Hi, I need you to design a small two-wheel coding robot car for our online shop. Schools and parents already own the micro:bit, the card-sized controller with a 52 mm wide, 1.6 mm thick edge, and they want something it can drive. The card plugs in, the child writes a program, and the car goes forwards, backwards and round on the spot. It should notice a wall ahead, follow a black line, obey an infrared remote, show coloured lights and have connections for two hobby servos. We expect to sell 20,000 a year. It's a cheap product, so every part has to earn its place.

It runs on three AA cells (4.5 V), on tables and hard floors, at 0.4 m/s or better on fresh cells, and should draw about 3 W in normal driving. Keep it within 135 x 110 x 65 mm and 150 g, without cells and card. Children will build on it, so it needs holes for toy-brick pins (4.85 mm, on an 8 mm grid) and must carry 100 g of bricks. The wheels should come off by hand and fit the children's own brick cross axles, 4.78 mm across with 1.78 mm arms. Kids are rough: allow 50 N straight down when they push in a cell or the card. It also has to work after its parcel falls 1 m, because returns would eat the margin.

We mould plastics and rubber and have a line that places circuit boards. Keep each mould to two side slides at most. Assembly is by hand with screwdrivers, and we have nowhere to cure liquid glue.

# The design

**What the car has to carry**

The car may weigh 150 g. Cells and card add about 80 g and bricks 100 g. With the 135 g I expect for the car itself, that is 315 g, or 3.1 N, on the floor. Driving loads are small. The hard cases are a child's 50 N push on a cell or the card, and a parcel landing on a wheel.

**The board as the chassis**

A moulded chassis with a circuit board on top is the obvious layout. A 2 mm ABS plate of this outline, about 9,100 mm², weighs 19 g. That takes the car to 154 g, over the limit, and needs another tool. A smaller board would save mass, but then wires must run to the sensors at the nose and the sockets at the tail.

So one 1.6 mm FR4 board is both chassis and wiring. It is 119.5 x 97 mm, with a notch for each wheel and a waist 64.4 mm wide. For a 50 N push over the front cell, 17.8 mm ahead of the axle on a 51 mm wheelbase, the nose contact carries 50 x 17.8 / 51 = 17.5 N. The load enters the board at the motor mounting's front screws, 42.8 mm behind that contact, so the board sees 750 N·mm. Even across the narrowest width between holes, 51.2 mm, that is about 34 MPa, which is low for FR4.

A brick pin needs 6.2 mm between its collar and its lip. In the bare 1.6 mm board it would locate, but its lip wouldn't lock. So each of the board's ten brick holes holds a split acetal collar of that depth, pushed in from above. Its barb stands 0.2 mm past the 6.6 mm hole all round, so on the way in it closes by π x 0.4 = 1.3 mm of its 1.6 mm slit. A pin in the bore then keeps it from closing again.

**Two wheels and a ball**

Turning on the spot calls for two driven wheels and one free contact. A swivel castor needs trail, and kicks sideways each time the car reverses. A 12.7 mm steel ball has neither fault and fits under the board, whose underside is 20.4 mm above the floor. It sits 51 mm ahead of the axle.

The ball runs against a pad on the moulded ABS nose support. Crossed ribs above the pad reach the board. The card slot is 6 mm behind the ball, so a 50 N push on the card puts 50 x 45 / 51 = 44 N through those ribs. An acetal cage holds the ball with two snap hooks.

A push more than 5 mm to one side of the card's middle falls outside the line from ball to wheel. On the ball alone the car would tip over a cheek of the nose support. So the support has a foot on each side, 2 mm above the floor, that reaches 28 mm from the middle, against the card's 26. The car leans about 6° before a foot lands. With 50 N on the card's very end, the near wheel takes 50 x 6 / 51 = 5.9 N and the foot (50 x 26 - 5.9 x 41.4) / 26 = 41 N, which its 2 mm wall passes straight up to the board.

Behind the axle, a push on the rear cell or bricks on the tail would sit the car back. An ABS skid under the tail catches it, with two feet 33 mm apart, 35 mm behind the axle and 2 mm above the floor. The rear cell puts 50 x 13.4 / 35 = 19 N on it. A push on either end of that cell, 25 mm from the middle, stays inside the line from wheel to foot, which is 32 mm out there. Two tapping screws hold the skid from above.

**Motors that fit the mass**

Common yellow plastic gearmotors weigh about 30 g each. N20 metal gearmotors weigh 10 g, so the larger pair would add 40 g and take the car to 175 g. Two N20s also fit end to end on one axle line.

At 4.5 V each gives 160 rpm free, through 102:1. On a 55 mm tyre that is 160 / 60 x π x 0.055 = 0.46 m/s. A 48 mm tyre would only just reach 0.4 m/s.

The control ramps to full speed in 0.25 s, or 1.84 m/s². Each wheel then needs 0.315 x 1.84 x 0.0275 / 2 = 0.008 N·m, against 0.02 rated and 0.058 stalled. A resettable fuse that holds 0.25 A feeds each motor, and the helper chip stops a wheel that has been blocked for a second.

**Cells over the axle**

Behind the motors, a 48 mm long holder would be centred about 32 mm behind the axle. With cells it weighs 80 g, enough to leave almost nothing on the ball. Under the board its cells would clear the floor by 4.9 mm, and the car would have to lie on its card for a cell change.

I put the holder above the motors, 2.2 mm ahead of the axle, with the cells lying across the car. It is bought complete with contacts and leads.

**One bridge for motors and holder**

Separate motor brackets and holder pillars would mean more pieces and screws. One ABS bridge covers both motors and carries the holder 14.2 mm above the board. The motors click in from below, and foam pads press them up against the roof. Two pegs, both at the rear, make it fit one way only. Four tapping screws hold it from below.

The holder's screws sit on short arms. A 50 N push at the front one bends the arm over 10.4 mm: 520 N·mm on a 66 mm⁴ section, or about 27 MPa, against about 40 at yield; its root still needs a radius.

**Wheels that come off without hurting the gearbox**

The wheels must fit brick axles, so the motor gets one: an acetal cross axle pushed onto its D shaft. Four sprung fingers on the ABS hub click into a groove in the axle, at an estimated 10 N. The axle's collar has 0.2 mm of play each way in a pocket of the bridge. The motor has 0.4 mm in front and 0.6 mm behind, so a sideways knock reaches the bridge first.

A wheel is loaded most when the rear cell is pushed in at one end while the nose is held down: 50 x 64.4 / 51 x 66.4 / 82.8, or about 50 N. At the gearbox bush, 12.1 mm inboard of the wheel's middle, that is about 600 N·mm, or 300 MPa in the 3 mm D shaft. That needs a test, and a stronger steel than mild confirmed by the motor's maker; otherwise the bridge's forks, now 0.3 mm clear of the axle, must come closer to share the load.

The rubber tyre is hollow, which saves about 5 g a wheel. It stretches over the hub's flanges into keyed grooves and needs no glue.

**Sensors, power and wires**

An ultrasonic module plugs in at the nose, its cans 2.3 mm behind the board's front edge. Three reflective line sensors look down from 6.9 mm above the floor, behind a guard wall on the nose support. The receiver, lamps, card slot and servo headers are bought parts soldered to the board.

A MOSFET blocks reversed cells, and one slide switch cuts all the power. The only loose wires are the battery lead and two short motor leads. None crosses a moving joint.

**Making and building it**

At 20,000 a year, the hubs, axles, bridge, nose support, cage, tail skid and the board's collars are injection moulded, with no more than two side slides on any tool. The tyre is pressed in rubber. The pads are die-cut from self-adhesive foam.

The finished board takes the collars and the pads, then the bridge with its motors, then the nose and the tail skid. The battery plug goes in while the holder lies beside its seat, because the holder's edge overhangs the socket. The holder is then screwed down, the wheels click on and the ranging module plugs in. The price of this order is that the battery plug can only be reached by undoing the holder's two screws.

**Check against the brief**

- Card and functions: the card's fit is met, with a 52.2 x 1.8 mm opening. The sensors, receiver, lamps and two servo headers are there; how well the car sees walls and lines is to be tested.
- Size: met, 119.5 x 97.2 x 55 mm without the card, against 135 x 110 x 65.
- Mass: met on an estimate of 135 g, against 150.
- Speed: 0.46 m/s free. It stays above 0.4 m/s up to 0.058 x (1 - 0.40 / 0.46) = 0.0076 N·m a wheel, so the loaded speed is to be tested.
- Power: to be tested. Motors at rated torque take 1.8 W, lamps 0.6 W and line sensors about 0.2 W, before the card and converter losses.
- 100 g of bricks: carrying them is met: 1 N on the rearmost holes puts about 1 MPa in the board. The nose stays down with them centred 24 mm or more ahead of the axle, where the forward holes are. The car with cells and card is about 215 g centred some 13.6 mm ahead of the axle, by estimate. That is 2,900 g·mm, against 3,200 for 100 g on the rearmost holes, so there it sits back on the tail skid, with about 8 g on it. The line sensors then look down from about 10.5 mm, so following a line with a load on the tail is to be tested. If it fails, the rearmost holes must go; on the next pair, at 2,400 g·mm, the nose stays down at a steady speed, but the 0.25 s ramp must be made longer to keep it down at a start.
- Brick pins: met, with 4.85 mm bores on the 8 mm grid, in the hubs, which are 6.2 mm deep there, and in the board, whose collars are as deep, so that the lip locks. Two spare M2.5 threads can hold add-ons.
- Wheels off by hand and onto brick axles: to be tested. The nominal clearance is 0.02 mm, which is less than mouldings vary, so the tool may need adjusting. The pull is an estimate too.
- 50 N on a cell: to be tested, mainly where the bridge spans its lead windows and in the motor shafts. The stress over the windows has to be worked out first. Pushing in the rear cell also tips the car about 3° back, onto the tail skid.
- 50 N on the card: to be tested. The ball may leave a dent of a few hundredths of a millimetre in its ABS pad; if it then drags, the pad needs a harder insert. A push more than 5 mm to one side of the card's middle also tilts the car onto a foot of the nose support, which carries up to 41 N.
- 1 m parcel drop: to be tested. The ranging module is held only by its four pins, so the box, not designed yet, must support it and keep the blow off the wheels, whose shafts see 300 MPa at only 50 N.
- Two side slides and no liquid glue: met. The hub and nose support need two slides each, no tool more; the tyres stretch on and the pads are self-adhesive.
- Cost: not costed; prices must be worked out before release. The spare I2C socket, expansion header and two spare nuts go beyond the brief, so the buyer must say whether they stay.

design.py (build123d, millimetres) builds the pieces and their assembly, and ends with product, the parts list, where each made piece names the folder of its shop programs. Its other words: bodies: what moves as one, the first standing still; joins: how the copies of a body hold; joints: a tree, each at 0 in the pose drawn; holds_by: the pair that keeps a setting, or hand, or load; stops: copies that meet at the end of a range; couples: gears, screws, belts and cables; rolls: how it runs on the floor; cables: drawn only; order: each copy with the way it comes from, and how far; show: about six seconds of the product at work; along: threaded on before the wire is fixed; yearly: how many are made in a year; spec: the ratings, loads, sizes and flows of such a product; drives: what moves each axis; tools: tool points with their payload; unit: two parts of one bought reducer or screw. Part 1 of 2:

FILE: design.py
"""Two-wheel coding robot car for a micro:bit card. The nose points to -x; the left wheel is at -y."""
import math

from build123d import *


UP = (Align.CENTER, Align.CENTER, Align.MIN)
DOWN = (Align.CENTER, Align.CENTER, Align.MAX)
SIDES = (-1, 1)
DRAFT = 0.6  # degrees, on the mouldings' deep walls
LEAN = math.tan(math.radians(DRAFT))

# Standard faces: toy-brick pin hole, a pin's grip from collar to lip, cross hole, 2.54 header, AA cell (IEC LR6)
GRID, BRICK_HOLE, PIN_GRIP, CROSS, CROSS_ARM = 8, 4.85, 6.2, 4.8, 1.8
PITCH, PIN, PIN_HOLE = 2.54, 0.64, 1.0
CELL_D = 14.5

# Stance
TYRE_R = 27.5
AXLE_Z = TYRE_R
WHEEL_Y = 41.4  # middle of each wheel
WHEEL_TURNS = (-13, 8)
BOARD_T, DECK = 1.6, 22  # DECK: the board's top face
UNDER = DECK - BOARD_T
FOOT_Z = 2  # the nose support's feet and the tail skid, above the floor

# Chassis board
NOSE_X, TAIL_X, BOARD_Y, NOSE_CHAMFER = -79.5, 40, 48.5, 24
NOTCH_X, WAIST_Y = 28.8, 32.2
NOSE_R, SHOULDER_R, WING_R, TAIL_R, NOTCH_R = 8, 8, 2, 3, 1
BRICK_HOLES = [(i * GRID, s * j * GRID) for i, j in ((-8, 4), (-7, 4), (-3, 3), (3, 3), (4, 3)) for s in SIDES]
RING_HOLE, RING_D, RING_T, RING_BARB, RING_SLIT = 6.6, 7.6, 0.8, 0.2, 1.6  # split collars that make the brick holes as deep as a pin's grip
NOSE_SCREW_X, NOSE_SCREW_Y = -70.4, 8
NOSE_NUTS = [(NOSE_SCREW_X, s * NOSE_SCREW_Y) for s in SIDES]
SPARE_NUTS = [(-2 * GRID, s * 3 * GRID) for s in SIDES]  # free threads for add-ons
NUT_THREAD, NUT_HOLE, NUT_SHANK, NUT_D, NUT_H = 2.5, 4.2, 4.1, 5.6, 1  # SMTSO M2.5 x 1
POST_X, POST_Y, POST_HOLE = 8.2, 16, 2.4
POSTS = [(a * POST_X, b * POST_Y) for a in SIDES for b in SIDES]
SKID_X, SKID_Y, SKID_D, SKID_BRACE, SKID_RIB_H = 35, 16.5, 6.6, 9, 10  # tail skid
SKID_SCREWS = [(SKID_X, s * SKID_Y) for s in SIDES]
PEG_X, PEG_Y, PEG_HOLE = -45, 11.3, 2  # pegs of the nose support
BRIDGE_PEGS = [(8.4, s * 25) for s in SIDES]  # both at the rear, so that the bridge fits one way only
PEGS = [(PEG_X, s * PEG_Y) for s in SIDES] + BRIDGE_PEGS

# Parts on the board
SLOT_X, SLOT_L, SLOT_W, SLOT_H = -45, 57.8, 5.6, 10.6
CARD_L, CARD_T, CARD_DEEP, SLOT_WAYS, SLOT_PITCH = 52.2, 1.8, 7.6, 40, 1.27  # micro:bit edge connector
SLOT_TAIL = 4.6
SWITCH_AT, SWITCH_L, SWITCH_W, SWITCH_H = (-40.3, -40), 12.6, 4.4, 5.5
KNOB, KNOB_OUT, KNOB_Z, SWITCH_TRAVEL = 3, 5, 2.6, 3
SWITCH_PINS = [(k * SWITCH_TRAVEL, 3.6) for k in (-1, 0, 1)]
SWITCH_LEGS, SWITCH_LEG_HOLE = [(s * (SWITCH_L / 2 - 0.2), 2.4) for s in SIDES], 1.3
LAMP_X, LAMP_Y, LAMP_Z, LAMP_BACK = -67.3, 20.5, 3.2, 1.4  # LAMP_X: the front row of leads
LAMP_PITCH, LAMP_STAGGER = 1.27, 1.4  # every other lead is bent further back, which leaves room for the holes
LEAD, LEAD_HOLE = 0.5, 0.9  # square leads of the lamps and line sensors
SONAR_X, SOCKET_H, SOCKET_DEEP = -59.3, 8.5, 6.5
SOCKET_XS = (SONAR_X, SONAR_X + PITCH)  # ranging module, spare I2C
HEADER_AT = (-40.4, 37)
SERVO_ATS = [(35, s * 11) for s in SIDES]
RECEIVER_AT = (36.3, 0)
LINE_X, LINE_YS = -63.2, (-8, 0, 8)  # line sensors
LINE_L, LINE_W, LINE_H, LINE_EYE, SPACER_H = 4.9, 6.4, 6.5, 1.55, 7
LINE_Z = UNDER - SPACER_H - LINE_H
LINE_LEADS = [(a * PITCH / 2, b * LINE_EYE) for a, b in ((-1, -1), (1, -1), (1, 1), (-1, 1))]
BATTERY_AT = (-25.1, -13.4)
MOTOR_SOCKET_ATS = [(27.5, s * 6.5) for s in SIDES]
# Wire-to-board connectors: pitch, depth, width, height, width over the wings, wall, floor, height with plug, wire
BATTERY_PORT = (2.5, 5.4, 7.5, 7, 11, 0.7, 1.8, 9.8, 1.3)
MOTOR_PORT = (1.25, 3.7, 4.3, 4.7, 7.7, 0.5, 1.2, 5.9, 0.8)

# Ultrasonic ranging module
RANGER_X, RANGER_Z, RANGER_L, RANGER_H, RANGER_T = -65, 39.8, 43, 20, 1.4
CAN_D, CAN_L, CAN_Y, MESH_D = 16, 12.2, 13, 12.4
RANGER_ROW = -8.5  # its pins, below its middle

# Hub: z runs outward from the wheel's middle
HUB_W, FLANGE_R, FLANGE_T, SEAT_R, WELL_R = 7.2, 20.2, 1, 19.2, 18.3
RIM_IN_R, MOUTH_R, BEAD_Z = 16.8, 19.1, 3.6
SPOKE_H, SPOKE_ROOT, SPOKE_TIP, SPOKE_BLEND, WEB = 3.9, 3.8, 2.7, 6, 1.4
SPOKE_BACK = PIN_GRIP - SPOKE_H  # a brick pin's collar rests on one end of a tube, and its lip clicks out at the other
RIB, TUBE_D, BOSS_D = 0.9, 6.75, 6.6
BOSS_SUNK, EJECTOR_R, EJECTOR_D = 0.9, 6.4, 2
KEYS, KEY_W, KEY_H = 4, 2, 0.6  # ribs across the bead grooves
# Four fingers behind the boss click into a groove in the axle's sleeve; the wheel goes on and off with about 10 N
FINGERS, FINGER_W, FINGER_T, FINGER_TIP, FINGER_PLAY = 4, 2.6, 0.9, 7.7, 0.03
CLICK, CLICK_Z, CLICK_LAND, CLICK_ANGLE = 0.25, 6.9, 0.2, 25
CLICK_RAMP = CLICK / math.tan(math.radians(CLICK_ANGLE))
# Tyre
NOTCHES, NOTCH_W, NOTCH_START, NOTCH_DEEP, NOTCH_TURN = 30, 3.3, 1.1, 1.3, 2.5
SHOULDER_AT, BEAD_GRIP = (23.9, 6.7), 0.15

# Gearmotor N20, z along its shaft from its front face
MOTOR_Y, MOTOR_W, MOTOR_H, GEARBOX_L, MOTOR_L, CAP_L = 28.6, 12, 10, 9, 24, 1.7
SHAFT_D, SHAFT_FLAT, SHAFT_L, BUSH_D, BUSH_L = 3, 2.5, 9.3, 4, 0.7
TAG_X, TAG_L = 4, 1.8
MODULE, FAST, SLOW = 0.15, (12, 36), (11, 37)  # two stages of each pair: 102 to 1
LAY_OFF, LAY_ANGLE, LAY_PIN = MODULE * sum(FAST) / 2, 34, 0.8
LAY_AT = (LAY_OFF * math.cos(math.radians(LAY_ANGLE)), LAY_OFF * math.sin(math.radians(LAY_ANGLE)))
PAD_L, PAD_W, PAD_T = 22, 10, 0.8  # foam, squeezed to 0.5
# Cross axle: z runs outward from the sleeve's mouth
AXLE_Y, SLEEVE_D, AXLE_TIP_Y = 30.6, 6, 46.9
CROSS_PLAY = 0.02  # the brick axle's 4.78 and 1.78
BORE_PLAY, FLAT_PINCH = 0.03, 0.02  # the D bore is clear on the round and grips across the flat only: it goes on with about 15 N
COLLAR_D, COLLAR_T = 8, 1  # runs in a pocket of the bridge, which takes the push and pull on the wheel off the gearbox
SLEEVE_L = WHEEL_Y - SPOKE_BACK - AXLE_Y

# Holder for 3 AA cells, bought with its leads: origin in the middle of its underside
TRAY_X, TRAY_Z = -2.2, 36.2
TRAY_L, TRAY_W, TRAY_H, TRAY_FLOOR, END_T, END_R = 58, 48, 14.8, 1, 1.6, 4.5
CELL_Z, BAY_W, CRADLE_H = TRAY_FLOOR + CELL_D / 2, CELL_D + 0.2, 2.6
SIDE_H, LIP_H, LIP_IN, LIP_FROM, LIP_TO = 6.8, 12.6, 2.2, 9.3, 25.2
DIVIDER_LOW, DIVIDER_HIGH, DIVIDER_T = 4.8, 13.8, 0.9
BAY = BAY_W + DIVIDER_T
LINK_WINDOW = (2.4, 6)  # in the dividers, for the springs' links
CATCH, CATCH_H, CATCH_L, CATCH_Y, CATCH_Z = 0.45, 2.6, 4.5, 21.3, 10.9  # beads on the dividers, above the cells' centres
RAMP, RAMP_W = 1.15, 2.4  # leads a cell's pip down onto its contact
RECESS_D, RECESS, DIMPLE_D, DIMPLE_H = 8.6, 0.3, 5.6, 0.8
CONTACT_Y = TRAY_L / 2 - END_T + 0.05  # the end walls' inner face, where the springs sit
TERMINALS = ((-BAY, 1), (BAY, -1))  # minus and plus: bay and end
PLUS_ENDS = ((-BAY, -1), (0, 1), (BAY, -1))
WIRE, EYE_R, COIL_R, TIP_R, COIL_PITCH, COIL_HALVES = 0.6, 1.65, 4.2, 3, 2.9, 7
EYELET_D, EYELET_HEAD, EYELET_HOLE = 2.5, 5, 2.6
EYELET_GRIP = TRAY_L / 2 - RECESS - CONTACT_Y + WIRE
LUG_T, LUG_D, LUG_W, LUG_REACH, LUG_HOLE = 0.3, 5.2, 3, 5, 1.2  # solder tags
LEAD_EYES = (((-BAY, 22, -0.9), (0, 1, 0)), ((4, -30, CELL_Z - LUG_REACH), (1, 0, 0)))  # take a pull on the leads off the tags

# Motor bridge: z from the board's top
BRIDGE_WALL, POST_D, POST_PILOT, PILOT_DEEP = 1.3, 7.4, 1.7, 8.6
ROOF_Z, BRIDGE_H = AXLE_Z + MOTOR_H / 2 - DECK, TRAY_Z - DECK
ARM_W, TRAY_BOSS_D, TRAY_BOSS_Z, TRAY_PILOT, LEAD_WINDOW = 7.8, 7.8, 6.5, 1.5, 9.4
MOTOR_PLAY, COLLAR_PLAY, KEEL_H = 0.2, 0.2, 3
FRONT_PLAY, REAR_PLAY = 0.4, 0.6  # at a motor's ends: more than the collar's
CLIP_Y, CLIP_W, CLIP_Z, CLIP_BARB, SLIT_Y, SLIT_W = 8, 2.4, 3.5, 0.25, 11, 1.2  # the motors click in between sprung strips of the walls
KEEPER_Y = AXLE_Y + COLLAR_T + COLLAR_PLAY
TRAY_SCREW_XS = [TRAY_X + s * BAY for s in SIDES]

# Nose support and ball cage: origin on the floor under the ball
BALL_X, BALL_D = -51, 12.7
CHEEK_Y, CHEEK_T, CHEEK_RIM, CHEEK_PANEL = 13.2, 1.6, 1.2, 0.3
CHEEK = [(-27.4, UNDER), (-26.6, 8.5), (-2, 2.8), (9.5, 2.8), (11, UNDER)]
NOSE_FLOOR_Z, NOSE_WALL, WELL_D, WELL_ROOF = 12.9, 1.4, 5.8, 2
GUARD_Z, GUARD_T, LINE_PLAY = LINE_Z - 0.5, 1.3, 0.4  # wall ahead of the line sensors
CAGE_PLAY, CAGE_WALL, CAGE_Z = 0.15, 1.2, 3.2
CAGE_R = BALL_D / 2 + CAGE_PLAY + CAGE_WALL
HOOK_W, HOOK_H, HOOK_BARB, HOOK_ROOT = 4, 1.8, 0.6, 7
HOOK_PLAY = 0.25  # past the barbs when the cup's rim seats, so that they always spring out
HOOK_Z = NOSE_FLOOR_Z + NOSE_WALL + HOOK_PLAY
FOOT_Y, FOOT_T = 28, 2  # feet beside the cheeks, wider than the card


def row(count, pitch):
    return [(k - (count - 1) / 2) * pitch for k in range(count)]


def lamp_leads():
    return [(LAMP_STAGGER * (k % 2), y) for k, y in enumerate(row(4, LAMP_PITCH))]


def lead_holes():
    """Places and sizes of the holes for leaded parts."""
    holes = [((x, y), PIN_HOLE) for x in SOCKET_XS for y in row(4, PITCH)]
    holes += [((HEADER_AT[0] + x, HEADER_AT[1]), PIN_HOLE) for x in row(4, PITCH)]
    holes += [((at[0] + x, at[1]), PIN_HOLE) for at in SERVO_ATS for x in row(3, PITCH)]
    holes += [((RECEIVER_AT[0], y), PIN_HOLE) for y in row(3, PITCH)]
    holes += [((LAMP_X + x, s * LAMP_Y + y), LEAD_HOLE) for s in SIDES for x, y in lamp_leads()]
    holes += [((LINE_X + x, at + y), LEAD_HOLE) for at in LINE_YS for x, y in LINE_LEADS]
    holes += [((SWITCH_AT[0] + x, SWITCH_AT[1] + y), PIN_HOLE) for x, y in SWITCH_PINS]
    return holes + [((SWITCH_AT[0] + x, SWITCH_AT[1] + y), SWITCH_LEG_HOLE) for x, y in SWITCH_LEGS]


def board_outline():
    half = [(NOSE_X, BOARD_Y - NOSE_CHAMFER, NOSE_R), (NOSE_X + NOSE_CHAMFER, BOARD_Y, SHOULDER_R), (-NOTCH_X, BOARD_Y, WING_R),
            (-NOTCH_X, WAIST_Y, NOTCH_R), (NOTCH_X, WAIST_Y, NOTCH_R), (NOTCH_X, BOARD_Y, TAIL_R), (TAIL_X, BOARD_Y, TAIL_R)]
    corners = [(x, -y, r) for x, y, r in half] + half[::-1]
    with BuildSketch() as outline:
        Polygon(*[c[:2] for c in corners], align=None)
        for x, y, radius in corners:
            fillet(outline.vertices().sort_by_distance((x, y, 0))[0], radius)
    return outline.sketch


def make_chassis_board():
    holes = lead_holes() + [(at, RING_HOLE) for at in BRICK_HOLES] + [(at, NUT_HOLE) for at in NOSE_NUTS + SPARE_NUTS]
    holes += [(at, POST_HOLE) for at in POSTS + SKID_SCREWS] + [(at, PEG_HOLE) for at in PEGS]
    with BuildPart() as board:
        with BuildSketch():
            add(board_outline())
            for at, d in holes:
                with Locations(at):
                    Circle(d / 2, mode=Mode.SUBTRACT)
        extrude(amount=BOARD_T)
    return board.part


def make_brick_collar():
    """Split, so that it squeezes through its hole; z = 0 on the board's top."""
    bore, neck, barb = BRICK_HOLE / 2, RING_HOLE / 2 - 0.05, RING_HOLE / 2 + RING_BARB
    catch, end = -BOARD_T - 0.1, RING_T - PIN_GRIP
    with BuildPart() as collar:
        with BuildSketch(Plane.XZ):
            Polygon((bore, end), (neck - 0.2, end), (barb, catch - 0.5), (barb, catch), (neck, catch), (neck, 0), (RING_D / 2, 0), (RING_D / 2, RING_T), (bore, RING_T), align=None)
        revolve(axis=Axis.Z)
        with Locations((RING_D / 2, 0)):
            Box(4, RING_SLIT, 3 * PIN_GRIP, mode=Mode.SUBTRACT)
    return collar.part


def cross_section(under=0.0):
    with BuildSketch() as cross:
        Rectangle(CROSS + 1, CROSS_ARM - under)
        Rectangle(CROSS_ARM - under, CROSS + 1)
        Circle((CROSS - under) / 2, mode=Mode.INTERSECT)
    return cross.sketch


def spoke_outline():
    """Four spokes that narrow toward the rim and blend into each other."""
    reach = RIM_IN_R + RIB + 0.2
    with BuildSketch() as spokes:
        with PolarLocations(0, 4):
            Polygon((0, -SPOKE_ROOT), (reach, -SPOKE_TIP), (reach, SPOKE_TIP), (0, SPOKE_ROOT), align=None)
        fillet([v for v in spokes.vertices() if math.hypot(v.X, v.Y) < GRID], SPOKE_BLEND)
    return spokes.sketch


def hub_half(spoke_h):
    """The hub on one side of its middle plane, with spokes of that height."""
    lip_z = HUB_W - FLANGE_T
    with BuildSketch() as pockets:  # between the ribs, tubes and boss
        add(spoke_outline())
        offset(amount=-RIB, kind=Kind.INTERSECTION)
        with PolarLocations(GRID, 4):
            Circle(TUBE_D / 2, mode=Mode.SUBTRACT)
        with PolarLocations(GRID / 2, 4):
            Rectangle(GRID / 2, RIB, mode=Mode.SUBTRACT)
        Circle(BOSS_D / 2, mode=Mode.SUBTRACT)
    with BuildPart() as half:
        extrude(spoke_outline(), amount=spoke_h, taper=DRAFT)
        for pocket in pockets.faces():
            extrude(Pos(Z=spoke_h) * pocket, amount=spoke_h - WEB / 2, dir=(0, 0, -1), taper=DRAFT, mode=Mode.SUBTRACT)
        if spoke_h == SPOKE_H:  # ejector pads
            with PolarLocations(EJECTOR_R, 4, 45):
                Cone(EJECTOR_D / 2 + 0.12, EJECTOR_D / 2, spoke_h, align=UP)
        with BuildSketch(Plane.XZ):  # rim: flared mouth, flange, bead seat, hump, well
            with BuildLine():
                Polyline((MOUTH_R, HUB_W), (FLANGE_R - 0.3, HUB_W), (FLANGE_R, HUB_W - 0.3), (FLANGE_R, lip_z + 0.1), (SEAT_R, lip_z), (SEAT_R, BEAD_Z),
                         (SEAT_R + 0.7, BEAD_Z - 0.15), (SEAT_R + 0.7, BEAD_Z - 1.1), (WELL_R, BEAD_Z - 1.5), (WELL_R, 0), (RIM_IN_R, 0), (RIM_IN_R + 0.1, SPOKE_H + 0.1))
                ThreePointArc((RIM_IN_R + 0.1, SPOKE_H + 0.1), (RIM_IN_R + 0.9, lip_z - 0.3), (MOUTH_R, HUB_W))
            make_face()
        revolve(axis=Axis.Z)
        extrude(Pos(Z=BEAD_Z - 0.3) * bead_keys(), amount=lip_z - BEAD_Z + 0.6)
        with PolarLocations(GRID, 4):  # brick pin holes
            Cone(BRICK_HOLE / 2, BRICK_HOLE / 2 + SPOKE_H * LEAN, SPOKE_H, align=UP, mode=Mode.SUBTRACT)
    return half.part


def bead_keys():
    """Low ribs across the rim's grooves, which keep the tyre from creeping."""
    with BuildSketch() as keys:
        with PolarLocations(SEAT_R - 0.3, KEYS):
            Polygon((0, -KEY_W), (KEY_H + 0.3, -KEY_W / 4), (KEY_H + 0.3, KEY_W / 4), (0, KEY_W), align=None)
    return keys.sketch


def hub_fingers():
    """They stand between the pin tubes, and spring from the back of the boss."""
    r, spread = SLEEVE_D / 2 + FINGER_PLAY, FINGER_W / (SLEEVE_D + FINGER_T)
    with BuildPart() as fingers:
        with BuildSketch(Plane.XZ):
            Polygon((r, 0), (r, CLICK_RAMP - CLICK_Z), (r - CLICK, -CLICK_Z), (r - CLICK, -CLICK_Z - CLICK_LAND), (r + 0.03, -FINGER_TIP),
                    (r + FINGER_T, -FINGER_TIP), (r + FINGER_T + FINGER_TIP * LEAN, 0), align=None)
        revolve(axis=Axis.Z)
        with BuildSketch():
            with PolarLocations(0, FINGERS, 180 / FINGERS):
                Polygon((r - 1, (1 - r) * spread), (r + 2, -(r + 2) * spread), (r + 2, (r + 2) * spread), (r - 1, (r - 1) * spread), align=None)
        extrude(amount=-FINGER_TIP, taper=DRAFT, mode=Mode.INTERSECT)
    return fingers.part


def make_hub():
    with BuildPart() as hub:
        add(hub_half(SPOKE_BACK))
        mirror(about=Plane.XY, mode=Mode.REPLACE)
        add(hub_half(SPOKE_H))
        add(hub_fingers())
        extrude(cross_section(), amount=HUB_W, both=True, mode=Mode.SUBTRACT)
        with Locations((0, 0, SPOKE_H)):
            Cone(CROSS / 2 + 0.01, CROSS / 2 + 0.05, BOSS_SUNK, align=DOWN, mode=Mode.SUBTRACT)
        with Locations((0, 0, -SPOKE_BACK)):  # lead-in for the axle
            Cone(CROSS / 2, CROSS_ARM / 2, 0.6, align=UP, mode=Mode.SUBTRACT)
    return hub.part


def tyre_room():
    """Half the section of the hollow inside the tyre, from the bead to the crown."""
    return [(SEAT_R + 1, BEAD_Z), (21.5, 4.8), (22.8, 4.2), (24.1, 2.3), (24.7, 0)]


def make_tyre():
    lip_z, bore, room = HUB_W - FLANGE_T, SEAT_R - BEAD_GRIP, tyre_room()
    with BuildPart() as half:
        with BuildSketch(Plane.XZ):
            with BuildLine():
                crown = Spline((TYRE_R, 0), (TYRE_R - 0.8, 3.4), (TYRE_R - 2.2, 5.7), SHOULDER_AT, tangents=((0, 1), (-1, 0.4)))
                wall = ThreePointArc(crown @ 1, (22.2, HUB_W), (FLANGE_R, HUB_W - 0.2))
                Polyline(wall @ 1, (FLANGE_R, lip_z + 0.1), (bore, lip_z), (bore, BEAD_Z), room[0])  # bead
                Spline(*room, tangents=((1, 1), (0, -1)))
                Line(room[-1], crown @ 0)
            make_face()
        revolve(axis=Axis.Z)
        extrude(Pos(Z=BEAD_Z - 0.3) * bead_keys(), amount=lip_z - BEAD_Z + 0.6, mode=Mode.SUBTRACT)
    with BuildPart() as notch:
        with BuildSketch(Plane.YZ.offset(SHOULDER_AT[0] - 1)):
            with Locations((0, NOTCH_START)):
                RectangleRounded(NOTCH_W, HUB_W + 1, 0.9, align=(Align.CENTER, Align.MIN))
        extrude(amount=6)
        with BuildSketch(Plane.XZ):  # its floor runs out at the shoulder
            with BuildLine():
                floor = ThreePointArc((TYRE_R - NOTCH_DEEP + 0.1, 0), (TYRE_R - NOTCH_DEEP - 0.8, 3.7), (SHOULDER_AT[0] - 0.2, HUB_W))
                Polyline(floor @ 1, (TYRE_R + 2, HUB_W), (TYRE_R + 2, 0), floor @ 0)
            make_face()
        extrude(amount=NOTCH_W, both=True, mode=Mode.INTERSECT)
    with BuildPart() as tyre:
        add(half.part)
        mirror(about=Plane.XY)
        with PolarLocations(0, NOTCHES, NOTCH_TURN):
            add(notch.part, mode=Mode.SUBTRACT)
        with PolarLocations(0, NOTCHES, NOTCH_TURN + 180 / NOTCHES):  # the other shoulder, staggered
            add(notch.part, rotation=(180, 0, 0), mode=Mode.SUBTRACT)
    return tyre.part


def d_section(play=0.0, pinch=0.0):
    """The N20's 3 mm D shaft, or a bore for it."""
    with BuildSketch() as section:
        Circle((SHAFT_D + play) / 2)
        with Locations((0, SHAFT_FLAT - pinch - (SHAFT_D + play) / 2)):
            Rectangle(SHAFT_D, SHAFT_D, align=(Align.CENTER, Align.MIN), mode=Mode.SUBTRACT)
    return section.sketch


def make_cross_axle():
    length, r, groove = AXLE_TIP_Y - AXLE_Y, SLEEVE_D / 2, WHEEL_Y - CLICK_Z - AXLE_Y
    floor = r + FINGER_PLAY - CLICK
    with BuildPart() as axle:
        extrude(cross_section(CROSS_PLAY), amount=length)
        with BuildSketch(Plane.XZ):  # rounded tip
            with Locations((0, -1)):
                Rectangle(CROSS / 2 + 0.1, length + 1, align=Align.MIN)
            fillet(vertices().group_by(Axis.Y)[-1].sort_by(Axis.X)[-1], 0.8)
        revolve(axis=Axis.Z, mode=Mode.INTERSECT)
        with BuildSketch(Plane.XZ):  # collar and sleeve, with a lead-in at the shoulder that the hub stops on
            Polygon((0, 0), (COLLAR_D / 2, 0), (COLLAR_D / 2, COLLAR_T), (r, COLLAR_T), (r, SLEEVE_L - CLICK_RAMP), (r - CLICK, SLEEVE_L), (0, SLEEVE_L), align=None)
            Polygon((floor, groove), (floor, groove - 2 * CLICK_LAND), (floor + CLICK, groove - 2 * CLICK_LAND - CLICK_RAMP), (floor + CLICK, groove + CLICK_RAMP),
                    align=None, mode=Mode.SUBTRACT)  # groove for the hub's fingers
        revolve(axis=Axis.Z)
        extrude(d_section(BORE_PLAY, FLAT_PINCH), amount=MOTOR_Y + SHAFT_L - AXLE_Y, mode=Mode.SUBTRACT)
        Cone(SHAFT_D / 2 + 0.3, SHAFT_D / 2 - 0.6, 0.9, align=UP, mode=Mode.SUBTRACT)
    return axle.part


def fork_outline(d):
    """In the bridge's end walls and keepers: drops over a bush or sleeve of that diameter."""
    r, z = d / 2 + 0.3, AXLE_Z - DECK
    with BuildSketch(Plane.XZ) as fork:
        with Locations((0, z)):
            Circle(r)
        Polygon((-r - 0.6, 0), (r + 0.6, 0), (r, z), (-r, z), align=None)
    return fork.sketch


def window_outline():
    """In the bridge's sides: the way out for the motor leads, under its arms, and the slits that free the clips."""
    with BuildSketch(Plane.YZ) as window:
        Trapezoid(LEAD_WINDOW, ROOF_Z, 87, align=(Align.CENTER, Align.MIN))
        fillet(vertices().group_by(Axis.Y)[-1], 2)
        with Locations(*[(s * SLIT_Y, 0) for s in SIDES]):
            Trapezoid(SLIT_W + 0.2, ROOF_Z - 0.5, 90 - DRAFT, align=(Align.CENTER, Align.MIN))
        fillet([v for v in vertices() if v.Y > 1 and abs(v.X) > LEAD_WINDOW], SLIT_W / 2 - 0.1)
    return window.sketch


def motor_clips():
    """Ribs that centre a motor's can in the tunnel, with barbs under its widest line."""
    face, back = MOTOR_W / 2 + 0.02, (MOTOR_W + BRIDGE_WALL) / 2
    with BuildPart() as clips:
        with BuildSketch(Plane.XZ):
            Polygon((back, ROOF_Z), (face, ROOF_Z), (face, CLIP_Z + 1), (face - CLIP_BARB, CLIP_Z + 0.2), (face - CLIP_BARB, CLIP_Z - 0.2), (back, 0.5), align=None)
            mirror(about=Plane.YZ)
        extrude(amount=CLIP_W / 2, both=True)
    return clips.part


def peg():
    """Stands on z = 0, and locates its piece in a hole of the board."""
    with BuildPart() as pin:
        Cone(PEG_HOLE / 2 - 0.05, PEG_HOLE / 2 - 0.07, BOARD_T - 0.1, align=UP)
        chamfer(pin.edges().group_by(Axis.Z)[-1], 0.35)
    return pin.part


def make_motor_bridge():
    room_w, room_l, top = MOTOR_W + MOTOR_PLAY, 2 * (MOTOR_Y + FRONT_PLAY), ROOF_Z + BRIDGE_WALL
    flare, stop = 2 * ROOF_Z * LEAN, MOTOR_Y - MOTOR_L - REAR_PLAY
    front, rear = TRAY_SCREW_XS
    with BuildPart() as bridge:
        with BuildSketch():  # tunnel over both motors
            RectangleRounded(room_w + flare + 2 * BRIDGE_WALL, 2 * KEEPER_Y + flare + 2 * BRIDGE_WALL, 1.5)
        extrude(amount=top, taper=DRAFT)
        with Locations(*POSTS):
            Cone(POST_D / 2, POST_D / 2 - BRIDGE_H * LEAN, BRIDGE_H, align=UP)
        with Locations(*BRIDGE_PEGS):
            Cone(1.6, 1.5, 2.5, align=UP)
            add(peg(), rotation=(180, 0, 0))
        with BuildSketch(Plane.XY.offset(ROOF_Z)):  # arms to the tray's screws
            SlotCenterPoint(((front + rear) / 2, 0), (rear, 0), ARM_W - 0.4)
        extrude(amount=BRIDGE_WALL)
        with BuildSketch(Plane.XY.offset(top)):
            with Locations(*[((front + rear) / 2, s * 2.2) for s in SIDES]):
                Rectangle(rear - front - 4, BRIDGE_WALL)
        extrude(amount=BRIDGE_H - top)
        with BuildSketch(Plane.XY.offset(top)):  # lintels from post to post carry the arms over the windows
            with GridLocations(room_w + BRIDGE_WALL - 0.4, 0, 2, 1):
                Rectangle(BRIDGE_WALL + 0.3, 2 * POST_Y)
        extrude(amount=BRIDGE_H - top, taper=DRAFT)
        with Locations(*[(x, 0, ROOF_Z) for x in TRAY_SCREW_XS]):
            Cone(TRAY_BOSS_D / 2, TRAY_BOSS_D / 2 - 0.1, BRIDGE_H - ROOF_Z, align=UP)
            Cone(2.2, 2.25, ROOF_Z - TRAY_BOSS_Z, align=DOWN)
        with BuildSketch():
            Rectangle(room_w + flare, room_l + flare)
            with Locations(*[(0, s * (AXLE_Y + COLLAR_T / 2)) for s in SIDES]):  # pockets for the collars
                Rectangle(room_w + flare, COLLAR_T + 2 * COLLAR_PLAY + flare)
        extrude(amount=ROOF_Z, taper=DRAFT, mode=Mode.SUBTRACT)
        with BuildSketch():  # lead-in for the motors
            Rectangle(room_w + flare + 0.6, room_l + flare + 0.4)
        extrude(amount=1, taper=20, mode=Mode.SUBTRACT)
        with BuildSketch():  # and for the collars
            with Locations(*[(0, s * (AXLE_Y + COLLAR_T / 2)) for s in SIDES]):
                Rectangle(COLLAR_D + 2, COLLAR_T + 2 * COLLAR_PLAY + flare + 0.8)
        extrude(amount=1.5, taper=18, mode=Mode.SUBTRACT)
        with Locations(*[(0, s * CLIP_Y) for s in SIDES]):
            add(motor_clips())
        extrude(fork_outline(BUSH_D), amount=AXLE_Y, both=True, mode=Mode.SUBTRACT)
        for s in SIDES:
            extrude(Pos(Y=s * (KEEPER_Y + BRIDGE_WALL / 2)) * fork_outline(SLEEVE_D), amount=BRIDGE_WALL, both=True, mode=Mode.SUBTRACT)
        extrude(window_outline(), amount=POST_X + 1, both=True, mode=Mode.SUBTRACT)
        with BuildSketch(Plane.XY.offset(ROOF_Z)):  # two keels stiffen the arms, between the motors
            with Locations(*[((front + rear) / 2, s * 1.4) for s in SIDES]):
                Rectangle(rear - front, BRIDGE_WALL)
        extrude(amount=-KEEL_H, taper=DRAFT)
        for s in SIDES:  # sloping stops behind the end caps
            with BuildSketch(Plane.YZ.offset(s * TAG_X / 2)):
                Polygon((1.4, ROOF_Z), (1.4, ROOF_Z - 2.2), (stop - 0.8, ROOF_Z - 2.2), (stop - 0.02, ROOF_Z - 1), (stop, ROOF_Z), align=None)
                mirror(about=Plane.YZ)
            extrude(amount=0.55, both=True)
        with Locations(*POSTS):
            Cone(POST_PILOT / 2 + PILOT_DEEP * LEAN, POST_PILOT / 2, PILOT_DEEP, align=UP, mode=Mode.SUBTRACT)
            Cone(POST_HOLE / 2, POST_PILOT / 2, 0.6, align=UP, mode=Mode.SUBTRACT)
        with Locations(*[(x + math.copysign(0.6, x), y, PILOT_DEEP) for x, y in POSTS]):  # posts cored from above
            Cone(1.6, 1.7, BRIDGE_H - PILOT_DEEP, align=UP, mode=Mode.SUBTRACT)
        with Locations(*[(x, 0, BRIDGE_H) for x in TRAY_SCREW_XS]):  # seats for the tray's dimples
            Cone(DIMPLE_D / 2 - 0.4, DIMPLE_D / 2 + 0.1, DIMPLE_H, align=DOWN, mode=Mode.SUBTRACT)
            Cylinder(TRAY_PILOT / 2, BRIDGE_H - TRAY_BOSS_Z, align=DOWN, mode=Mode.SUBTRACT)
    return bridge.part


def make_motor_pad():
    with BuildPart() as pad:
        with BuildSketch():
            RectangleRounded(PAD_W, PAD_L, 1.5)
        extrude(amount=PAD_T)
    return pad.part


def cheek_outline():
    with BuildSketch() as cheek:
        Polygon(*CHEEK, align=None)
        for corner, radius in zip(CHEEK[1:4], (5, 8, 4)):
            fillet(cheek.vertices().sort_by_distance((*corner, 0))[0], radius)
    return Plane.XZ * cheek.sketch


def make_nose_support():
    inner, floor_top = CHEEK_Y - CHEEK_T, NOSE_FLOOR_Z + NOSE_WALL
    front, rear, screw_x = CHEEK[0][0] + 0.8, CHEEK[-1][0] - 0.1, NOSE_SCREW_X - BALL_X
    panel, line_x, half = offset(cheek_outline(), -CHEEK_RIM), LINE_X - BALL_X, LINE_L / 2 + LINE_PLAY
    with BuildPart() as support:
        extrude(cheek_outline(), amount=CHEEK_Y, both=True)
        with BuildSketch(Plane.YZ):  # room between the cheeks, drafted away from the floor
            with BuildLine():
                Polyline((0, 0), (inner + 0.15, 0), (inner, NOSE_FLOOR_Z), (inner, floor_top), (inner + 0.1, UNDER), (0, UNDER))
                mirror(about=Plane.YZ)
            make_face()
        extrude(amount=40, both=True, mode=Mode.SUBTRACT)
        with BuildSketch(Plane.XZ):  # front wall, floor and rear wall
            Polygon((front, UNDER), (front + 0.6, NOSE_FLOOR_Z), (rear - 0.7, NOSE_FLOOR_Z), (rear, UNDER), (rear - NOSE_WALL, UNDER), (rear - NOSE_WALL - 0.6, floor_top),
                    (front + NOSE_WALL + 0.5, floor_top), (front + NOSE_WALL, UNDER), align=None)
            fillet(vertices().group_by(Axis.Y)[0].sort_by(Axis.X)[0], 1.5)
        extrude(amount=inner + 0.5, both=True)
        with BuildSketch(Plane.XZ):  # guard: what passes under the front wall meets this, and not the sensors
            with Locations((line_x - half - GUARD_T / 2, NOSE_FLOOR_Z)):
                Trapezoid(GUARD_T, NOSE_FLOOR_Z - GUARD_Z, 90 - DRAFT, rotation=180, align=(Align.CENTER, Align.MIN))
            fillet(vertices().group_by(Axis.Y)[0].sort_by(Axis.X)[0], 0.6)
        extrude(amount=inner + 0.5, both=True)
        for s in SIDES:
            with BuildSketch(Plane.XY.offset(floor_top)):  # screw wells and peg columns, joined to the cheeks
                with Locations((screw_x, s * NOSE_SCREW_Y)):
                    Circle(WELL_D / 2 + 1.2)
                with Locations((screw_x, s * (NOSE_SCREW_Y + CHEEK_Y - 0.7) / 2)):
                    Rectangle(WELL_D + 2.4, CHEEK_Y - 0.7 - NOSE_SCREW_Y)
                with Locations((PEG_X - BALL_X, s * PEG_Y)):
                    Rectangle(2.6, 2.4)
            extrude(amount=UNDER - floor_top, taper=DRAFT)
            with Locations((PEG_X - BALL_X, s * PEG_Y, UNDER)):
                add(peg())
            with Locations((screw_x, s * NOSE_SCREW_Y, NOSE_FLOOR_Z)):
                Cone(WELL_D / 2 + 0.07, WELL_D / 2, UNDER - WELL_ROOF - NOSE_FLOOR_Z, align=UP, mode=Mode.SUBTRACT)
                Cylinder(NUT_THREAD / 2 + 0.2, UNDER, align=UP, mode=Mode.SUBTRACT)
            extrude(Pos(Y=s * CHEEK_Y) * panel, amount=CHEEK_PANEL, both=True, mode=Mode.SUBTRACT)  # sunk inside the cheek's rim
        root, reach = CHEEK_Y - 0.8, FOOT_Y - CHEEK_Y + 0.8
        tip = FOOT_T / 2 - reach * LEAN
        with BuildSketch(Plane.XY.offset(FOOT_Z)):  # feet, which catch a push beside the card's middle and bear on the board
            with PolarLocations(root, 2, 90):
                Polygon((0, -FOOT_T / 2), (reach, -tip), (reach, tip), (0, FOOT_T / 2), align=None)
        extrude(amount=UNDER - FOOT_Z)
        for end in (0, -1):
            fillet(support.edges().group_by(Axis.Y)[end].group_by(Axis.Z)[0], 2)
        for turn in (0, 90):  # crossed ribs take the ball's load straight to the board
            with BuildSketch(Plane.XY.offset(floor_top)):
                Rectangle(9, 1.1, rotation=turn)
            extrude(amount=UNDER - floor_top, taper=DRAFT)
        with Locations((0, 0, NOSE_FLOOR_Z)):  # ring that centres the cage, and the ball's thrust pad
            Cylinder(CAGE_R + 1.2, 1.2, align=DOWN)
            Cone(CAGE_R + 0.4, CAGE_R + 0.15, 1.2, align=DOWN, mode=Mode.SUBTRACT)
            Cylinder(2, NOSE_FLOOR_Z - BALL_D, align=DOWN)
        with BuildSketch(Plane.XY.offset(NOSE_FLOOR_Z)):  # windows for the cage's hooks
            Circle(CAGE_R + 0.15)
            Rectangle(HOOK_W + 0.4, 2 * CHEEK_Y, mode=Mode.INTERSECT)
            Rectangle(2 * HOOK_W, 2 * (CAGE_R - CAGE_WALL - 1.2), mode=Mode.SUBTRACT)
        extrude(amount=NOSE_WALL, mode=Mode.SUBTRACT)
        with BuildSketch(Plane.XZ):  # window for the line sensors, with a lead-in
            with Locations((line_x, NOSE_FLOOR_Z)):
                Polygon((-half, 0), (half, 0), (half, NOSE_WALL / 2), (half + 0.3, NOSE_WALL), (-half - 0.25, NOSE_WALL), (-half, NOSE_WALL / 2), align=None)
        extrude(amount=inner, both=True, mode=Mode.SUBTRACT)
    return support.part


def hook_slits(reach):
    """What is taken from the cage to leave two hooks, slit free of the cup."""
    top = HOOK_Z + HOOK_H
    with BuildSketch(Plane.XZ) as slits:
        Polygon((HOOK_W / 2 + 0.1, HOOK_ROOT), (HOOK_W / 2 + 1.1, HOOK_ROOT), (HOOK_W / 2 + 1.4, NOSE_FLOOR_Z), (reach, NOSE_FLOOR_Z), (reach, top), (HOOK_W / 2 - 0.1, top), align=None)
        mirror(about=Plane.YZ)
    return slits.sketch


def make_ball_cage():
    r, bore = BALL_D / 2, CAGE_R - CAGE_WALL
    flare, top = (HOOK_Z - r) * LEAN, HOOK_Z + HOOK_H
    lip = math.degrees(math.asin((r - CAGE_Z) / bore))
    with BuildPart() as cage:
        with BuildSketch(Plane.XZ):  # cup with a lip under the ball's equator, barbed at the top
            with BuildLine():
                inside = CenterArc((0, r), bore, 0, -lip)
                outside = RadiusArc((CAGE_R, r), ((inside @ 1).X + CAGE_WALL, CAGE_Z), CAGE_R)
                Line(inside @ 1, outside @ 1)
                Polyline(outside @ 0, (CAGE_R + flare, HOOK_Z), (CAGE_R + HOOK_BARB, HOOK_Z), (CAGE_R + HOOK_BARB - 0.05, HOOK_Z + 0.5),
                         (CAGE_R - 0.2, top), (bore + 0.15, top), inside @ 0)
            make_face()
        revolve(axis=Axis.Z)
        extrude(hook_slits(CAGE_R + 1), amount=CAGE_R + 1, both=True, mode=Mode.SUBTRACT)
    return cage.part


def make_tail_skid():
    """Two feet that catch the car when it tips back; origin on the floor between them."""
    height = UNDER - FOOT_Z
    with BuildPart() as skid:
        with Locations(*[(0, s * SKID_Y, FOOT_Z) for s in SIDES]):
            Cone(SKID_D / 2 - height * LEAN, SKID_D / 2, height, align=UP)
        fillet(skid.edges().group_by(Axis.Z)[0], 0.8)
        with BuildSketch(Plane.XY.offset(UNDER)):  # braces against a knock from behind
            with Locations(*[(-SKID_BRACE / 2, s * SKID_Y) for s in SIDES]):
                Rectangle(SKID_BRACE, 1.8)
        extrude(amount=-SKID_RIB_H, taper=DRAFT)
        with BuildSketch(Plane.XY.offset(UNDER - 3)):  # tie between the feet, clear of the servo pins
            Rectangle(1.8, 2 * SKID_Y)
        extrude(amount=-SKID_RIB_H, taper=DRAFT)
        with Locations(*[(0, s * SKID_Y, UNDER) for s in SIDES]):
            Cone(POST_PILOT / 2, POST_PILOT / 2 + PILOT_DEEP * LEAN, PILOT_DEEP, align=DOWN, mode=Mode.SUBTRACT)
            Cone(POST_PILOT / 2, POST_HOLE / 2, 0.6, align=DOWN, mode=Mode.SUBTRACT)
        with Locations(*[(0, s * SKID_Y, FOOT_Z) for s in SIDES]):  # feet cored from below
            Cone(1.5, 1.4, 8, align=UP, mode=Mode.SUBTRACT)
    return skid.part


# Bought: battery holder

def lip_outline(grow=0.0):
    """The four lips that hold the outer cells in, seen across the tray, with the windows under them."""
    with BuildSketch(Plane.YZ) as lips:
        for s in SIDES:
            corners = [(LIP_FROM - 0.4, -1), (LIP_TO + 0.4, -1), (LIP_TO, SIDE_H), (LIP_TO - 0.4, LIP_H + grow), (LIP_FROM + 2, LIP_H + grow), (LIP_FROM, SIDE_H)]
            Polygon(*[(s * y, z) for y, z in corners[::s]], align=None)
    return lips.sketch


def make_battery_tray():
    x, y, inner = TRAY_W / 2, TRAY_L / 2, BAY + BAY_W / 2
    end_in, tip = y - END_T, TRAY_W / 2 - LIP_IN
    with BuildPart() as lips:
        with BuildSketch(Plane.XZ):
            with BuildLine():
                outer = ThreePointArc((x - SIDE_H * LEAN, SIDE_H), (x - 0.45, 9.9), (tip + 0.5, LIP_H))
                hollow = ThreePointArc((inner, SIDE_H), (inner - 0.2, 9.9), (tip, LIP_H))
                Line(outer @ 0, hollow @ 0)
                Line(outer @ 1, hollow @ 1)
            make_face()
            mirror(about=Plane.YZ)
        extrude(amount=y, both=True)
        extrude(lip_outline(1), amount=x + 1, both=True, mode=Mode.INTERSECT)
    with BuildPart() as windows:  # in the floor under the lips
        with BuildSketch(Plane.XZ):
            Polygon((tip - 0.4, 0), (inner + SIDE_H * LEAN, 0), (inner, SIDE_H), (tip - 0.1, SIDE_H), align=None)
            mirror(about=Plane.YZ)
        extrude(amount=y, both=True)
        extrude(lip_outline(), amount=x + 1, both=True, mode=Mode.INTERSECT)
    with BuildPart() as divider:  # tied to both end walls
        with BuildSketch(Plane.YZ):
            with BuildLine():
                Polyline((0, 0), (y - 1, 0), (y - 1, DIVIDER_HIGH), (21.5, DIVIDER_HIGH), (9.5, DIVIDER_LOW), (0, DIVIDER_LOW))
                mirror(about=Plane.YZ)
            make_face()
            with Locations(*[(s * (end_in + 0.2 - LINK_WINDOW[0] / 2), CELL_Z + 0.5) for s in SIDES]):
                Rectangle(*LINK_WINDOW, mode=Mode.SUBTRACT)
        extrude(amount=DIVIDER_T / 2, both=True)
        for s in SIDES:
            with BuildSketch(Plane.XZ.offset(s * CATCH_Y)):
                with Locations((0, CATCH_Z)):
                    Ellipse(DIVIDER_T / 2 + CATCH, CATCH_H / 2)
            extrude(amount=CATCH_L / 2, both=True)
    with BuildPart() as ramp:  # on the +y wall, ending round the contact's head
        with BuildSketch(Plane.YZ):
            Polygon((y - 1, TRAY_H - 0.4), (end_in + TRAY_H * LEAN, TRAY_H - 0.4), (CONTACT_Y - RAMP, CELL_Z + EYELET_HEAD / 2 + 0.1),
                    (CONTACT_Y - RAMP, CELL_Z + EYELET_HEAD / 2 - 0.3), (y - 1, CELL_Z + EYELET_HEAD / 2 - 0.3), align=None)
        extrude(amount=RAMP_W / 2, both=True)
        with Locations(Plane.XZ), Locations((0, CELL_Z)):
            Cylinder(EYELET_HEAD / 2 + 0.05, TRAY_L, mode=Mode.SUBTRACT)
    with BuildSketch() as cradle:
        with BuildLine():
            floor = ThreePointArc((-BAY_W / 2, 0), (0, -CRADLE_H), (BAY_W / 2, 0))
            Line(floor @ 1, floor @ 0)
        make_face()
    with BuildPart() as tray:
        with BuildSketch(Plane.XZ):  # end walls
            Trapezoid(TRAY_W + 0.2, TRAY_H, 90 - DRAFT, align=(Align.CENTER, Align.MIN))
            fillet(vertices().group_by(Axis.Y)[-1], END_R)
        extrude(amount=y, both=True)
        fillet([e for e in tray.edges() if abs(e.center().Y) > y - 0.1 and e.center().Z > 0.1], 0.5)
        with BuildSketch(Plane.YZ):
            Polygon((-end_in, 0), (end_in, 0), (end_in + TRAY_H * LEAN, TRAY_H), (-end_in - TRAY_H * LEAN, TRAY_H), align=None)
        extrude(amount=x + 1, both=True, mode=Mode.SUBTRACT)
        with BuildSketch(Plane.XZ):  # side walls, and a floor that cradles each cell
            Trapezoid(TRAY_W, SIDE_H, 90 - DRAFT, align=(Align.CENTER, Align.MIN))
            with Locations((0, TRAY_FLOOR + CRADLE_H)):
                Rectangle(2 * inner, SIDE_H, align=(Align.CENTER, Align.MIN), mode=Mode.SUBTRACT)
                with GridLocations(BAY, 0, 3, 1):
                    add(cradle.sketch, mode=Mode.SUBTRACT)
        extrude(amount=y - 1, both=True)
        add(windows.part, mode=Mode.SUBTRACT)
        add(lips.part)
        with Locations(*[(s * BAY / 2, 0) for s in SIDES]):
            add(divider.part)
        with Locations(*[Location((bay, 0), (0, 0, 90 - 90 * end)) for bay, end in PLUS_ENDS]):
            add(ramp.part)
        with Locations(Plane((BAY, WIRE - CONTACT_Y, CELL_Z), z_dir=(0, -1, 0))):  # boss under the plus terminal's head
            Cylinder(EYELET_HEAD / 2 - 0.3, 1, align=UP)
        for at, way in LEAD_EYES:
            with Locations(Plane(at, z_dir=way)):
                Cylinder(1.5, 2)
                Cylinder(BATTERY_PORT[8] / 2 + 0.05, 2, mode=Mode.SUBTRACT)
        for s in SIDES:  # eyelet holes and their recesses
            face = Plane((0, s * y, CELL_Z), x_dir=(1, 0, 0), z_dir=(0, -s, 0))
            with Locations(face), Locations(*[(k * BAY, 0) for k in (-1, 0, 1)]):
                Cone(RECESS_D / 2, RECESS_D / 2 - RECESS, RECESS, align=UP, mode=Mode.SUBTRACT)
                Cylinder(EYELET_HOLE / 2, END_T + 1, align=UP, mode=Mode.SUBTRACT)
        for bay, s in TERMINALS:  # beds for the solder tags
            with BuildSketch(Plane.XZ.offset(-s * y)):
                with Locations((bay, CELL_Z)):
                    Circle(LUG_D / 2 + 0.2)
                with Locations((bay, CELL_Z - LUG_REACH / 2)):
                    SlotCenterToCenter(LUG_REACH, LUG_W + 0.4, rotation=90)
            extrude(amount=s * (RECESS + LUG_T), mode=Mode.SUBTRACT)
        with Locations(*[(s * BAY, 0) for s in SIDES]):  # countersunk screw holes
            Cone(DIMPLE_D / 2 - 0.5, DIMPLE_D / 2, DIMPLE_H, align=DOWN)
            with Locations((0, 0, TRAY_FLOOR)):
                CounterSinkHole(1.1, 2.2, TRAY_FLOOR + DIMPLE_H, counter_sink_angle=90)
                Cylinder(2.2, CRADLE_H, align=UP, mode=Mode.SUBTRACT)
    return tray.part


def spring_turns():
    """The coil from its base outward, as (angle, radius, pitch); the last turn is nearly closed."""
    step = (COIL_R - TIP_R) / (COIL_HALVES - 1)
    return [(180, COIL_R - k * step, COIL_PITCH) for k in range(COIL_HALVES)] + [(270, TIP_R, WIRE + 0.3)]


def cell_spring(tail):
    """A conical spring on z = 0 whose eye lies tail to its -x side."""
    z = WIRE / 2
    with BuildLine() as centre:
        eye = CenterArc((-tail, 0, z), EYE_R, 0, 270)
        if tail:
            Line(eye @ 1, (0, -EYE_R, z))
        CenterArc((0, (COIL_R - EYE_R) / 2, z), (COIL_R + EYE_R) / 2, -90, 180)
    path = centre.wire()
    count = round(path.length / 0.6)
    points = [path @ (k / count) for k in range(count + 1)]
    if (points[0] - eye @ 0).length > 0.1:
        points.reverse()
    at, facing = points[-1], 90
    for angle, radius, pitch in spring_turns():
        middle = at - Vector(radius, 0, 0).rotate(Axis.Z, facing)
        points += [middle + Vector(radius, 0, pitch * a / 360).rotate(Axis.Z, facing + a) for a in range(15, angle + 1, 15)]
        at, facing = points[-1], facing + angle
    with BuildPart() as spring:
        with BuildLine():
            wire = Spline(*points)
        with BuildSketch(Plane(wire @ 0, z_dir=wire % 0)):
            Circle(WIRE / 2)
        sweep()
    return spring.part


def make_link_spring():
    return cell_spring(BAY)


def make_end_spring():
    return cell_spring(0)


def make_solder_tag():
    with BuildPart() as tag:
        with BuildSketch():
            Circle(LUG_D / 2)
            with Locations((0, -LUG_REACH / 2)):
                SlotCenterToCenter(LUG_REACH, LUG_W, rotation=90)
            fillet([v for v in vertices() if abs(math.hypot(v.X, v.Y) - LUG_D / 2) < 0.01 and v.Y < -1], 0.5)
            Circle(EYELET_HOLE / 2, mode=Mode.SUBTRACT)
            with Locations((0, -LUG_REACH)):
                Circle(LUG_HOLE / 2, mode=Mode.SUBTRACT)
        extrude(amount=LUG_T)
    return tag.part


def make_contact_eyelet():
    """The domed head's underside on z = 0, the end split into a star."""
    with BuildPart() as eyelet:
        with BuildSketch(Plane.XZ):
            with BuildLine():
                dome = TangentArc((EYELET_D / 2, 0.7), (EYELET_HEAD / 2, 0.1), tangent=(1, 0))
                Polyline(dome @ 1, (EYELET_HEAD / 2, 0), (0, 0), (0, 0.7), dome @ 0)
            make_face()
        revolve(axis=Axis.Z)
        Cylinder(EYELET_D / 2, EYELET_GRIP, align=DOWN)
        with BuildSketch(Plane.XY.offset(-EYELET_GRIP)):
            Circle(EYELET_D / 2 + 0.3)
            with PolarLocations(1.8, 6):
                SlotOverall(1.8, 1.2)
        extrude(amount=-0.35)
        Cylinder(EYELET_D / 2 - 0.3, 3 * EYELET_GRIP, mode=Mode.SUBTRACT)
    return eyelet.part


# Bought: gearmotor

def add_gear(teeth, z0, z1, on_layshaft):
    """Adds a spur gear; a tooth on the main axis faces a gap on the layshaft."""
    r, first = MODULE * teeth / 2, LAY_ANGLE + on_layshaft * (180 + 180 / teeth)
    flank = [(r - 1.25 * MODULE, -0.62), (r, -0.55), (r + 0.85 * MODULE, -0.18), (r + 0.85 * MODULE, 0.18), (r, 0.55), (r - 1.25 * MODULE, 0.62)]
    points = [Vector(x, w * MODULE).rotate(Axis.Z, first + k * 360 / teeth) for k in range(teeth) for x, w in flank]
    extrude(Pos(Z=z0) * Face(Wire.make_polygon(points)), amount=z1 - z0, dir=(0, 0, 1))


def make_gearbox_frame():
    with BuildPart() as frame:
        for z, thick in ((0, 1), (-4.3, 0.6), (1 - GEARBOX_L, 1)):  # three brass plates
            with BuildSketch(Plane.XY.offset(z)):
                RectangleRounded(MOTOR_W, MOTOR_H, 0.6)
            extrude(amount=-thick)
        with Locations((4.6, -3.6), (-4.6, 3.6)):
            Cylinder(1.1, GEARBOX_L, align=DOWN)
        with Locations(LAY_AT):
            Cylinder(LAY_PIN / 2, GEARBOX_L, align=DOWN)
        Cylinder(BUSH_D / 2, BUSH_L, align=UP)
        Cylinder(SHAFT_D / 2 + 0.02, 3, mode=Mode.SUBTRACT)
        Cylinder(1.15, GEARBOX_L, align=DOWN, mode=Mode.SUBTRACT)
        with Locations((-4.5, 0), (4.5, 0)):  # M1.6 threads, unused
            Cylinder(0.8, 1, align=DOWN, mode=Mode.SUBTRACT)
    return frame.part


def can_section(wall=0.0):
    with BuildSketch() as section:
        Circle(MOTOR_W / 2 - wall)
        Rectangle(MOTOR_W, MOTOR_H - 2 * wall, mode=Mode.INTERSECT)
    return section.sketch


def make_motor_can():
    length = MOTOR_L - GEARBOX_L - CAP_L
    with BuildPart() as can:
        extrude(Pos(Z=-GEARBOX_L) * can_section(), amount=-length)
        extrude(Pos(Z=-GEARBOX_L - 0.6) * can_section(0.6), amount=-length, mode=Mode.SUBTRACT)
        with BuildSketch(Plane.XY.offset(-GEARBOX_L - 1.6)):  # two magnets
            Circle(MOTOR_W / 2 - 0.5)
            Circle(4, mode=Mode.SUBTRACT)
            Rectangle(MOTOR_W, 6, mode=Mode.INTERSECT)
        extrude(amount=-9)
        Cylinder(0.52, MOTOR_L, align=DOWN, mode=Mode.SUBTRACT)
    return can.part


def make_motor_cap():
    with BuildPart() as cap:
        extrude(Pos(Z=-MOTOR_L) * can_section(), amount=CAP_L)
        with Locations((0, 0, -MOTOR_L)):
            Cylinder(2.5, 1, align=DOWN)  # rear bearing
            Cylinder(0.52, CAP_L, align=UP, mode=Mode.SUBTRACT)
            with Locations(*[(s * TAG_X, 0) for s in SIDES]):
                Box(0.3, 1.5, TAG_L, align=DOWN)  # solder tags
        with Locations(*[(s * 1.35, 0, CAP_L - MOTOR_L) for s in SIDES]):
            Box(0.2, 5, 1.4, align=UP)  # brushes
    return cap.part


def make_motor_rotor():
    with BuildPart() as rotor:
        add_gear(FAST[0], -7.8, -6.55, False)
        with Locations((0, 0, -7)):
            Cylinder(0.5, MOTOR_L - 7.05, align=DOWN)
        with BuildSketch(Plane.XY.offset(-GEARBOX_L - 2.2)):  # three wound poles
            Circle(3.8)
            with PolarLocations(3.2, 3):
                Rectangle(3, 1.1, mode=Mode.SUBTRACT)
        extrude(amount=-7.8)
        with Locations((0, 0, -GEARBOX_L - 0.65)):
            Cylinder(1.2, MOTOR_L - GEARBOX_L - CAP_L - 0.7, align=DOWN)  # spacer and commutator
    return rotor.part


def cluster(wheel, pinion, hub, on_layshaft):
    """A wheel and a pinion on one hub, each as (teeth, from, to)."""
    with BuildPart() as gear:
        add_gear(*wheel, on_layshaft)
        add_gear(*pinion, on_layshaft)
        with Locations((0, 0, hub[0])):
            Cylinder(0.6, hub[1] - hub[0], align=UP)
        Cylinder(LAY_PIN / 2 + 0.02, GEARBOX_L, align=DOWN, mode=Mode.SUBTRACT)
    return gear.part


def make_first_gear():
    return cluster((FAST[1], -7.7, -6.6), (FAST[0], -6.6, -5.1), (-7.95, -4.95), True)


def make_second_gear():
    return cluster((FAST[1], -6.4, -4.95), (SLOW[0], -4.95, -3), (-6.5, -2.95), False)


def make_third_gear():
    return cluster((SLOW[1], -4.1, -3.05), (SLOW[0], -3.05, -1.15), (-4.25, -1.05), True)


def make_output_shaft():
    with BuildPart() as shaft:
        add_gear(SLOW[1], -2.9, -1.05, False)
        with Locations((0, 0, -1.05)):
            Cylinder(SHAFT_D / 2, 2.05, align=UP)
            Cylinder(LAY_PIN / 2, 5.4, align=DOWN)  # carries the second gear
        extrude(d_section(), amount=SHAFT_L)
        chamfer(shaft.edges().group_by(Axis.Z)[-1], 0.3)
    return shaft.part


# Bought: ranging module, origin in the middle of its front face

def make_ranger_board():
    with BuildPart() as board:
        with BuildSketch(Plane.YZ):
            RectangleRounded(RANGER_L, RANGER_H, 0.5)
            with GridLocations(RANGER_L - 3.4, RANGER_H - 3.4, 2, 2):
                Circle(0.9, mode=Mode.SUBTRACT)
            with Locations(*[(y, RANGER_ROW) for y in row(4, PITCH)]):
                Rectangle(PIN, PIN, mode=Mode.SUBTRACT)
        extrude(amount=RANGER_T)
    return board.part


def make_ranger_can():
    with BuildPart() as can:
        Cylinder(CAN_D / 2, CAN_L, align=UP)
        fillet(can.edges().filter_by(GeomType.CIRCLE), 0.5)
        with Locations((0, 0, 2)):
            Cylinder(CAN_D / 2 - 0.5, CAN_L - 2.4, align=UP, mode=Mode.SUBTRACT)
            Cylinder(MESH_D / 2, CAN_L, align=UP, mode=Mode.SUBTRACT)
            Cylinder(4, 3, align=UP)  # piezo disc on its base
        with Locations((0, 0, 5)):
            Cone(1, 3.5, 2, align=UP)  # horn
    return can.part


def make_ranger_mesh():
    with BuildPart() as mesh:
        with Locations((0, 0, CAN_L - 0.4)):
            Cylinder(CAN_D / 2 - 0.55, 0.3, align=DOWN)
        with BuildSketch(Plane.XY.offset(CAN_L - 0.4)):  # weave
            with Locations(*[(x, y) for x in row(11, 1.05) for y in row(11, 1.05) if math.hypot(x, y) < MESH_D / 2 - 0.4]):
                Rectangle(0.65, 0.65)
        extrude(amount=-0.12, mode=Mode.SUBTRACT)
    return mesh.part


def make_ranger_crystal():
    with BuildPart() as crystal:
        with BuildSketch(Plane.YZ):
            SlotOverall(11, 4.4)
        extrude(amount=-0.5)
        with BuildSketch(Plane.YZ):
            SlotOverall(10.2, 3.7)
        extrude(amount=-3.7)
        fillet(crystal.edges().group_by(Axis.X)[0], 0.4)
    return crystal.part

def make_ranger_chips():
    with BuildPart() as chips:
        with BuildSketch(Plane.YZ.offset(RANGER_T)):
            with Locations((0, 0.5), (-13, 0.5)):
                Rectangle(8.7, 3.9)
            with Locations((15, 0)):
                Rectangle(3.9, 9.9)
        extrude(amount=1.6)
        with BuildSketch(Plane.YZ.offset(RANGER_T)):
            with Locations((-6.5, 0), (8.5, 0)), GridLocations(0, 2, 1, 6):
                Rectangle(1.6, 0.8)
        extrude(amount=0.5)
        with BuildSketch(Plane.YZ.offset(RANGER_T)):  # bar of the angled header
            with Locations((0, RANGER_ROW)):
                Rectangle(4 * PITCH, 2.5)
                with GridLocations(PITCH, 0, 4, 1):
                    Rectangle(PIN, PIN, mode=Mode.SUBTRACT)
        extrude(amount=2.5)
    return chips.part


def make_ranger_pin():
    reach, tip = SONAR_X - RANGER_X, DECK + SOCKET_H - SOCKET_DEEP - RANGER_Z
    with BuildPart() as pin:
        with Locations((-0.8, 0, RANGER_ROW)):
            Box(reach + 0.8 + PIN / 2, PIN, PIN, align=(Align.MIN, Align.CENTER, Align.CENTER))
        with Locations((reach, 0, tip)):
            Box(PIN, PIN, RANGER_ROW - tip, align=UP)
    return pin.part


# Bought: parts on the board, each but the line sensor and its spacer with z = 0 on the board's top

def make_slot_housing():
    ways = row(SLOT_WAYS, SLOT_PITCH)
    with BuildPart() as slot:
        with BuildSketch():
            RectangleRounded(SLOT_W, SLOT_L, 1)
        extrude(amount=SLOT_H)
        chamfer(slot.edges().group_by(Axis.Z)[-1], 0.2)
        Box(SLOT_W, CARD_L, 0.3, align=UP, mode=Mode.SUBTRACT)  # stands on a foot at each end, over the tails
        with GridLocations(SLOT_W, 0, 2, 1):
            Box(3.4, SLOT_L, 0.5, align=UP, mode=Mode.SUBTRACT)
        with Locations((0, 0, SLOT_H)):
            Box(CARD_T, CARD_L, CARD_DEEP, align=DOWN, mode=Mode.SUBTRACT)
        with BuildSketch(Plane.XY.offset(SLOT_H)):
            Rectangle(CARD_T + 0.6, CARD_L + 0.6)
        extrude(amount=-0.8, taper=25, mode=Mode.SUBTRACT)
        with Locations(*[(s * 1.9, y, SLOT_H) for s in SIDES for y in ways]):
            Box(0.8, 0.55, 0.15, align=DOWN, mode=Mode.SUBTRACT)
        with Locations(*[(s * 1.25, y, 0) for s in SIDES for y in ways]):  # a chamber for each contact
            Box(1.1, 0.55, SLOT_H - 2.2, align=UP, mode=Mode.SUBTRACT)
    return slot.part


def make_slot_contact():
    with BuildPart() as contact:
        with BuildSketch(Plane.XZ):
            Polygon((1.5, 0), (SLOT_TAIL, 0), (SLOT_TAIL, 0.3), (1.8, 0.3), (1.8, 3.5), (0.9, 6.8), (1.4, 8), (1.1, 8), (0.6, 6.8), (1.5, 3.5), align=None)
        extrude(amount=0.25, both=True)
    return contact.part
